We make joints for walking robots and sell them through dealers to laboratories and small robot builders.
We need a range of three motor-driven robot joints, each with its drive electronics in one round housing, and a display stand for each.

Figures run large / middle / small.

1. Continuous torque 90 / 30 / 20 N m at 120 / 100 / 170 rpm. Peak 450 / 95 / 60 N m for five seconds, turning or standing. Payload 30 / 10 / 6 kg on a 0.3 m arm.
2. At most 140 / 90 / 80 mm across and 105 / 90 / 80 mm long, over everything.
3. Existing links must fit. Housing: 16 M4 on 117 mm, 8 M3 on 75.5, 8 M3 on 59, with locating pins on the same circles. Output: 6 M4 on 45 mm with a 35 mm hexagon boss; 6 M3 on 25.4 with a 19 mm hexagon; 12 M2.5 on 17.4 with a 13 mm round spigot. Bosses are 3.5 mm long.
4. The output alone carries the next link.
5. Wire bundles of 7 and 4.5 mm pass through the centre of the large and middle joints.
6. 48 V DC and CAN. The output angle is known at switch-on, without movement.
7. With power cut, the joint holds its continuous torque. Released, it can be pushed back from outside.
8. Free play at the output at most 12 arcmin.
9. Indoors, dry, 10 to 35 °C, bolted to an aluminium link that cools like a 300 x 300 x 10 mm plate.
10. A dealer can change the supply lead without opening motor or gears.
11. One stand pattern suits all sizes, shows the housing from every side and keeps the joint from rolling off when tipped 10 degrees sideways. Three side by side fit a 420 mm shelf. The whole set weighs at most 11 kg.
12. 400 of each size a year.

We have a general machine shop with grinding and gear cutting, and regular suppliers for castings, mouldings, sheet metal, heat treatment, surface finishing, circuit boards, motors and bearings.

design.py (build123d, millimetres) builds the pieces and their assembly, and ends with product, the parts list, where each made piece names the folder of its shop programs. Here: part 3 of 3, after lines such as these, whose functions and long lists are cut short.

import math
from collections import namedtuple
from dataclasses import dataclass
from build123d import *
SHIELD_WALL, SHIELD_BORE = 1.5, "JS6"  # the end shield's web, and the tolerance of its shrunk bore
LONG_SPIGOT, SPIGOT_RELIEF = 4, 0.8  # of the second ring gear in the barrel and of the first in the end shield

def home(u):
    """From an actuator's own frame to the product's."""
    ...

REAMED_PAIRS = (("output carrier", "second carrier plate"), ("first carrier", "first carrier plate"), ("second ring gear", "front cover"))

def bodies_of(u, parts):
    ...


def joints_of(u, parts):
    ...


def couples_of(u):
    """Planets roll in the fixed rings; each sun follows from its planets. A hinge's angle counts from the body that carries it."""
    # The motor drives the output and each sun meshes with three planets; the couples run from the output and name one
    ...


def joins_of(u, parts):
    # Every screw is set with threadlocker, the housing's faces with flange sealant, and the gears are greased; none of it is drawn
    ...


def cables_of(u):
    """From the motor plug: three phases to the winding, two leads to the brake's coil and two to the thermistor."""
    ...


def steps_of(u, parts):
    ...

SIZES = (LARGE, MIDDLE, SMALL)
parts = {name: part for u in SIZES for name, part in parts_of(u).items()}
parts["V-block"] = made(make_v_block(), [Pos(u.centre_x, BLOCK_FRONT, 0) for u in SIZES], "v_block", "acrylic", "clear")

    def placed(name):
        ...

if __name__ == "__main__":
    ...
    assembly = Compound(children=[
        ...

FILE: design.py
        *placed("Large ring dowel"),  # Large ring dowel
        *placed("Large cover dowel"),  # Large cover dowel
        *placed("Large clamp screw"),  # Large clamp screw
        *placed("Large cap screw"),  # Large cap screw
        *placed("Large brake screw"),  # Large brake screw
        *placed("Large rear screw"),  # Large rear screw
        *placed("Large tube seal"),  # Large tube seal
        *placed("Large radial screw"),  # Large radial screw
        *placed("Large cover screw"),  # Large cover screw
        *placed("Large clamp bar"),  # Large clamp bar
        *placed("Large bar screw"),  # Large bar screw
        *placed("Large hood"),  # Large hood
        *placed("Large hood screw"),  # Large hood screw
        *placed("Large terminal"),  # Large terminal
        *placed("Large terminal washer"),  # Large terminal washer
        *placed("Large terminal lock washer"),  # Large terminal lock washer
        *placed("Large terminal screw"),  # Large terminal screw
        *placed("Large test contact"),  # Large test contact
        *placed("Large wire contact"),  # Large wire contact
        *placed("Large bus socket"),  # Large bus socket
        *placed("Middle front cover"),  # Middle front cover
        *placed("Middle second ring gear"),  # Middle second ring gear
        *placed("Middle first ring gear"),  # Middle first ring gear
        *placed("Middle end shield"),  # Middle end shield
        *placed("Middle barrel"),  # Middle barrel
        *placed("Middle motor cover"),  # Middle motor cover
        *placed("Middle rear cover"),  # Middle rear cover
        *placed("Middle output carrier"),  # Middle output carrier
        *placed("Middle clamp ring"),  # Middle clamp ring
        *placed("Middle first carrier"),  # Middle first carrier
        *placed("Middle second sun"),  # Middle second sun
        *placed("Middle first sun"),  # Middle first sun
        *placed("Middle motor shaft"),  # Middle motor shaft
        *placed("Middle centre cap"),  # Middle centre cap
        *placed("Middle centre tube"),  # Middle centre tube
        *placed("Middle motor magnet holder"),  # Middle motor magnet holder
        *placed("Middle output magnet holder"),  # Middle output magnet holder
        *placed("Middle driver board"),  # Middle driver board
        *placed("Middle second planet"),  # Middle second planet
        *placed("Middle second carrier plate"),  # Middle second carrier plate
        *placed("Middle second planet pin"),  # Middle second planet pin
        *placed("Middle second needle cage"),  # Middle second needle cage
        *placed("Middle second thrust washer"),  # Middle second thrust washer
        *placed("Middle second plate screw"),  # Middle second plate screw
        *placed("Middle second plate dowel"),  # Middle second plate dowel
        *placed("Middle first planet"),  # Middle first planet
        *placed("Middle first carrier plate"),  # Middle first carrier plate
        *placed("Middle first planet pin"),  # Middle first planet pin
        *placed("Middle first needle cage"),  # Middle first needle cage
        *placed("Middle first thrust washer"),  # Middle first thrust washer
        *placed("Middle first plate screw"),  # Middle first plate screw
        *placed("Middle first plate dowel"),  # Middle first plate dowel
        *placed("Middle output bearing inner ring"),  # Middle output bearing inner ring
        *placed("Middle output bearing outer ring"),  # Middle output bearing outer ring
        *placed("Middle sun bearing inner ring"),  # Middle sun bearing inner ring
        *placed("Middle sun bearing outer ring"),  # Middle sun bearing outer ring
        *placed("Middle front motor bearing inner ring"),  # Middle front motor bearing inner ring
        *placed("Middle front motor bearing outer ring"),  # Middle front motor bearing outer ring
        *placed("Middle rear motor bearing inner ring"),  # Middle rear motor bearing inner ring
        *placed("Middle rear motor bearing outer ring"),  # Middle rear motor bearing outer ring
        *placed("Middle tube bearing inner ring"),  # Middle tube bearing inner ring
        *placed("Middle tube bearing outer ring"),  # Middle tube bearing outer ring
        *placed("Middle stator"),  # Middle stator
        *placed("Middle stator winding"),  # Middle stator winding
        *placed("Middle rotor"),  # Middle rotor
        *placed("Middle thermistor"),  # Middle thermistor
        *placed("Middle brake"),  # Middle brake
        *placed("Middle brake disc"),  # Middle brake disc
        *placed("Middle wave washer"),  # Middle wave washer
        *placed("Middle bearing shim"),  # Middle bearing shim
        *placed("Middle thermal pad"),  # Middle thermal pad
        *placed("Middle output seal"),  # Middle output seal
        *placed("Middle motor encoder ring"),  # Middle motor encoder ring
        *placed("Middle output encoder ring"),  # Middle output encoder ring
        *placed("Middle motor plug"),  # Middle motor plug
        *placed("Middle motor socket"),  # Middle motor socket
        *placed("Middle board pillar"),  # Middle board pillar
        *placed("Middle board screw"),  # Middle board screw
        *placed("Middle front screw"),  # Middle front screw
        *placed("Middle front dowel"),  # Middle front dowel
        *placed("Middle ring screw"),  # Middle ring screw
        *placed("Middle ring dowel"),  # Middle ring dowel
        *placed("Middle cover dowel"),  # Middle cover dowel
        *placed("Middle clamp screw"),  # Middle clamp screw
        *placed("Middle cap screw"),  # Middle cap screw
        *placed("Middle brake screw"),  # Middle brake screw
        *placed("Middle rear screw"),  # Middle rear screw
        *placed("Middle tube seal"),  # Middle tube seal
        *placed("Middle inlet socket"),  # Middle inlet socket
        *placed("Middle motor cover screw"),  # Middle motor cover screw
        *placed("Middle cable saddle"),  # Middle cable saddle
        *placed("Middle saddle screw"),  # Middle saddle screw
        *placed("Small front cover"),  # Small front cover
        *placed("Small second ring gear"),  # Small second ring gear
        *placed("Small first ring gear"),  # Small first ring gear
        *placed("Small end shield"),  # Small end shield
        *placed("Small barrel"),  # Small barrel
        *placed("Small motor cover"),  # Small motor cover
        *placed("Small rear cover"),  # Small rear cover
        *placed("Small output carrier"),  # Small output carrier
        *placed("Small clamp ring"),  # Small clamp ring
        *placed("Small first carrier"),  # Small first carrier
        *placed("Small second sun"),  # Small second sun
        *placed("Small first sun"),  # Small first sun
        *placed("Small motor shaft"),  # Small motor shaft
        *placed("Small centre cap"),  # Small centre cap
        *placed("Small centre tube"),  # Small centre tube
        *placed("Small motor magnet holder"),  # Small motor magnet holder
        *placed("Small output magnet holder"),  # Small output magnet holder
        *placed("Small driver board"),  # Small driver board
        *placed("Small second planet"),  # Small second planet
        *placed("Small second carrier plate"),  # Small second carrier plate
        *placed("Small second planet pin"),  # Small second planet pin
        *placed("Small second needle cage"),  # Small second needle cage
        *placed("Small second thrust washer"),  # Small second thrust washer
        *placed("Small second plate screw"),  # Small second plate screw
        *placed("Small second plate dowel"),  # Small second plate dowel
        *placed("Small first planet"),  # Small first planet
        *placed("Small first carrier plate"),  # Small first carrier plate

        *placed("Small first planet pin"),  # Small first planet pin
        *placed("Small first needle cage"),  # Small first needle cage
        *placed("Small first thrust washer"),  # Small first thrust washer
        *placed("Small first plate screw"),  # Small first plate screw
        *placed("Small first plate dowel"),  # Small first plate dowel
        *placed("Small output bearing inner ring"),  # Small output bearing inner ring
        *placed("Small output bearing outer ring"),  # Small output bearing outer ring
        *placed("Small sun bearing inner ring"),  # Small sun bearing inner ring
        *placed("Small sun bearing outer ring"),  # Small sun bearing outer ring
        *placed("Small front motor bearing inner ring"),  # Small front motor bearing inner ring
        *placed("Small front motor bearing outer ring"),  # Small front motor bearing outer ring
        *placed("Small rear motor bearing inner ring"),  # Small rear motor bearing inner ring
        *placed("Small rear motor bearing outer ring"),  # Small rear motor bearing outer ring
        *placed("Small tube bearing inner ring"),  # Small tube bearing inner ring
        *placed("Small tube bearing outer ring"),  # Small tube bearing outer ring
        *placed("Small stator"),  # Small stator
        *placed("Small stator winding"),  # Small stator winding
        *placed("Small rotor"),  # Small rotor
        *placed("Small thermistor"),  # Small thermistor
        *placed("Small brake"),  # Small brake
        *placed("Small brake disc"),  # Small brake disc
        *placed("Small wave washer"),  # Small wave washer
        *placed("Small bearing shim"),  # Small bearing shim
        *placed("Small thermal pad"),  # Small thermal pad
        *placed("Small output seal"),  # Small output seal
        *placed("Small motor encoder ring"),  # Small motor encoder ring
        *placed("Small output encoder ring"),  # Small output encoder ring
        *placed("Small motor plug"),  # Small motor plug
        *placed("Small motor socket"),  # Small motor socket
        *placed("Small board pillar"),  # Small board pillar
        *placed("Small board screw"),  # Small board screw
        *placed("Small front screw"),  # Small front screw
        *placed("Small front dowel"),  # Small front dowel
        *placed("Small ring screw"),  # Small ring screw
        *placed("Small ring dowel"),  # Small ring dowel
        *placed("Small cover dowel"),  # Small cover dowel
        *placed("Small clamp screw"),  # Small clamp screw
        *placed("Small cap screw"),  # Small cap screw
        *placed("Small brake screw"),  # Small brake screw
        *placed("Small rear screw"),  # Small rear screw
        *placed("Small inlet socket"),  # Small inlet socket
        *placed("Small motor cover screw"),  # Small motor cover screw
        *placed("Small grommet"),  # Small grommet
    ])

    product = {
        "name": "Planetary robot joint actuators, 125, 80 and 70 mm",
        "yearly": 400,
        "pieces": {name: part.entry for name, part in parts.items()},
        "bodies": {"frame": [], **{name: listed for u in SIZES for name, listed in bodies_of(u, parts).items()}},
        "joins": [join for u in SIZES for join in joins_of(u, parts)],
        "joints": [joint for u in SIZES for joint in joints_of(u, parts)],
        "tolerances": {
            **{f"{u.name} end shield": {"features": [{"at": [0, 0, u.first.last_tooth - LONG_SPIGOT / 2], "size": SHIELD_BORE}]} for u in SIZES},
            "together": [[f"{u.name} {name}" for name in pair] for u in SIZES for pair in REAMED_PAIRS],
        },
        "couples": [couple for u in SIZES for couple in couples_of(u)],
        # Through gears of 92% efficiency the motors give 93 / 31 / 21 N m rated and 453 / 97 / 62 at peak; the brakes hold 1.6 times the rated torque.
        # The rated torque lasts with the housing bolted to an aluminium link that takes its heat, as for a 300 x 300 x 10 plate; in free air it is about half.
        "drives": [{"joint": f"{u.name.lower()} output", "by": [f"{u.name} stator-1", f"{u.name} rotor-1"], "rated": u.rated, "peak": u.peak, "speed": 6 * u.rpm, "brake": True} for u in SIZES],
        "tools": [{"on": f"{u.name} output carrier-1", "at": list((home(u) * Pos(0, 0, u.output_z)).position), "payload_kg": math.floor(u.rated / 9.81 / 0.3)} for u in SIZES],
        # Rails of each actuator:
        #   48 V DC from the robot, fused there, 30 / 9 / 10 A rated, for the bridges alone: the large one's screw terminals (70 A), the others' inlet socket (25 A).
        #   RUN, 48 V 0.6 A through the robot's stop button: a row of the large one's bus sockets, a pin of the others' inlet socket. It feeds the brake and all below.
        #   12 V 0.6 A from a step-down converter on RUN, for the gate drivers; 5 V 0.3 A from a second, for the sensors; 3.3 V 0.15 A from a regulator, for controller and bus.
        # Stop: the button opens RUN. The gates lose their supply and the springs close the brake; the motor cannot feed RUN, and what it returns goes to the robot's battery.
        # Motor: three MOSFET half bridges on the board -> motor socket and plug -> three phase leads; 24 / 7 / 8 A rated, 140 / 24 / 26 A for 5 s.
        # Brake: RUN and a pulsed low-side switch with its diode -> motor socket and plug -> two leads.
        # Thermistor: two leads -> motor plug and socket -> a divider at the controller, which lowers the current when the winding is hot.
        # Encoders: two 17-bit nonius sensors on the board's underside, over the rings on motor shaft and centre tube; they need no cable.
        # CAN: the large one's two bus sockets and wire contacts, the others' inlet socket.
        # The robot's lead to the small one's inlet socket, through slot and grommet: 2 x AWG16 for 48 V and its return, and between them two AWG26 pairs for CAN and
        #   for RUN and GND, twisted from the slot on; thin-wall ETFE for 150 C, 1.75 and 0.8 across, in a shrink jacket of 0.2 that fills the grommet
        "cables": [cable for u in SIZES for cable in cables_of(u)],
        "order": [{"put": [f"V-block-{k + 1}"], "from": [0, 0, 1], "travel": 70} for k in range(len(SIZES))] + [step for u in SIZES for step in steps_of(u, parts)],
        "show": [
            {"move": {"large output": 180}, "seconds": 1.5},
            {"move": {"middle output": -180, "small output": 270}, "seconds": 1.5},
            {"move": {"large output": -90, "middle output": 180, "small output": -90}, "seconds": 2},
            {"move": {"large output": 0, "middle output": 0, "small output": 0}, "seconds": 1},
        ],
        "spec": {"grams": 8300, "volts": 48, "loads": [{"joint": f"{u.name.lower()} output", "newton_metres": u.peak} for u in SIZES]},
    }
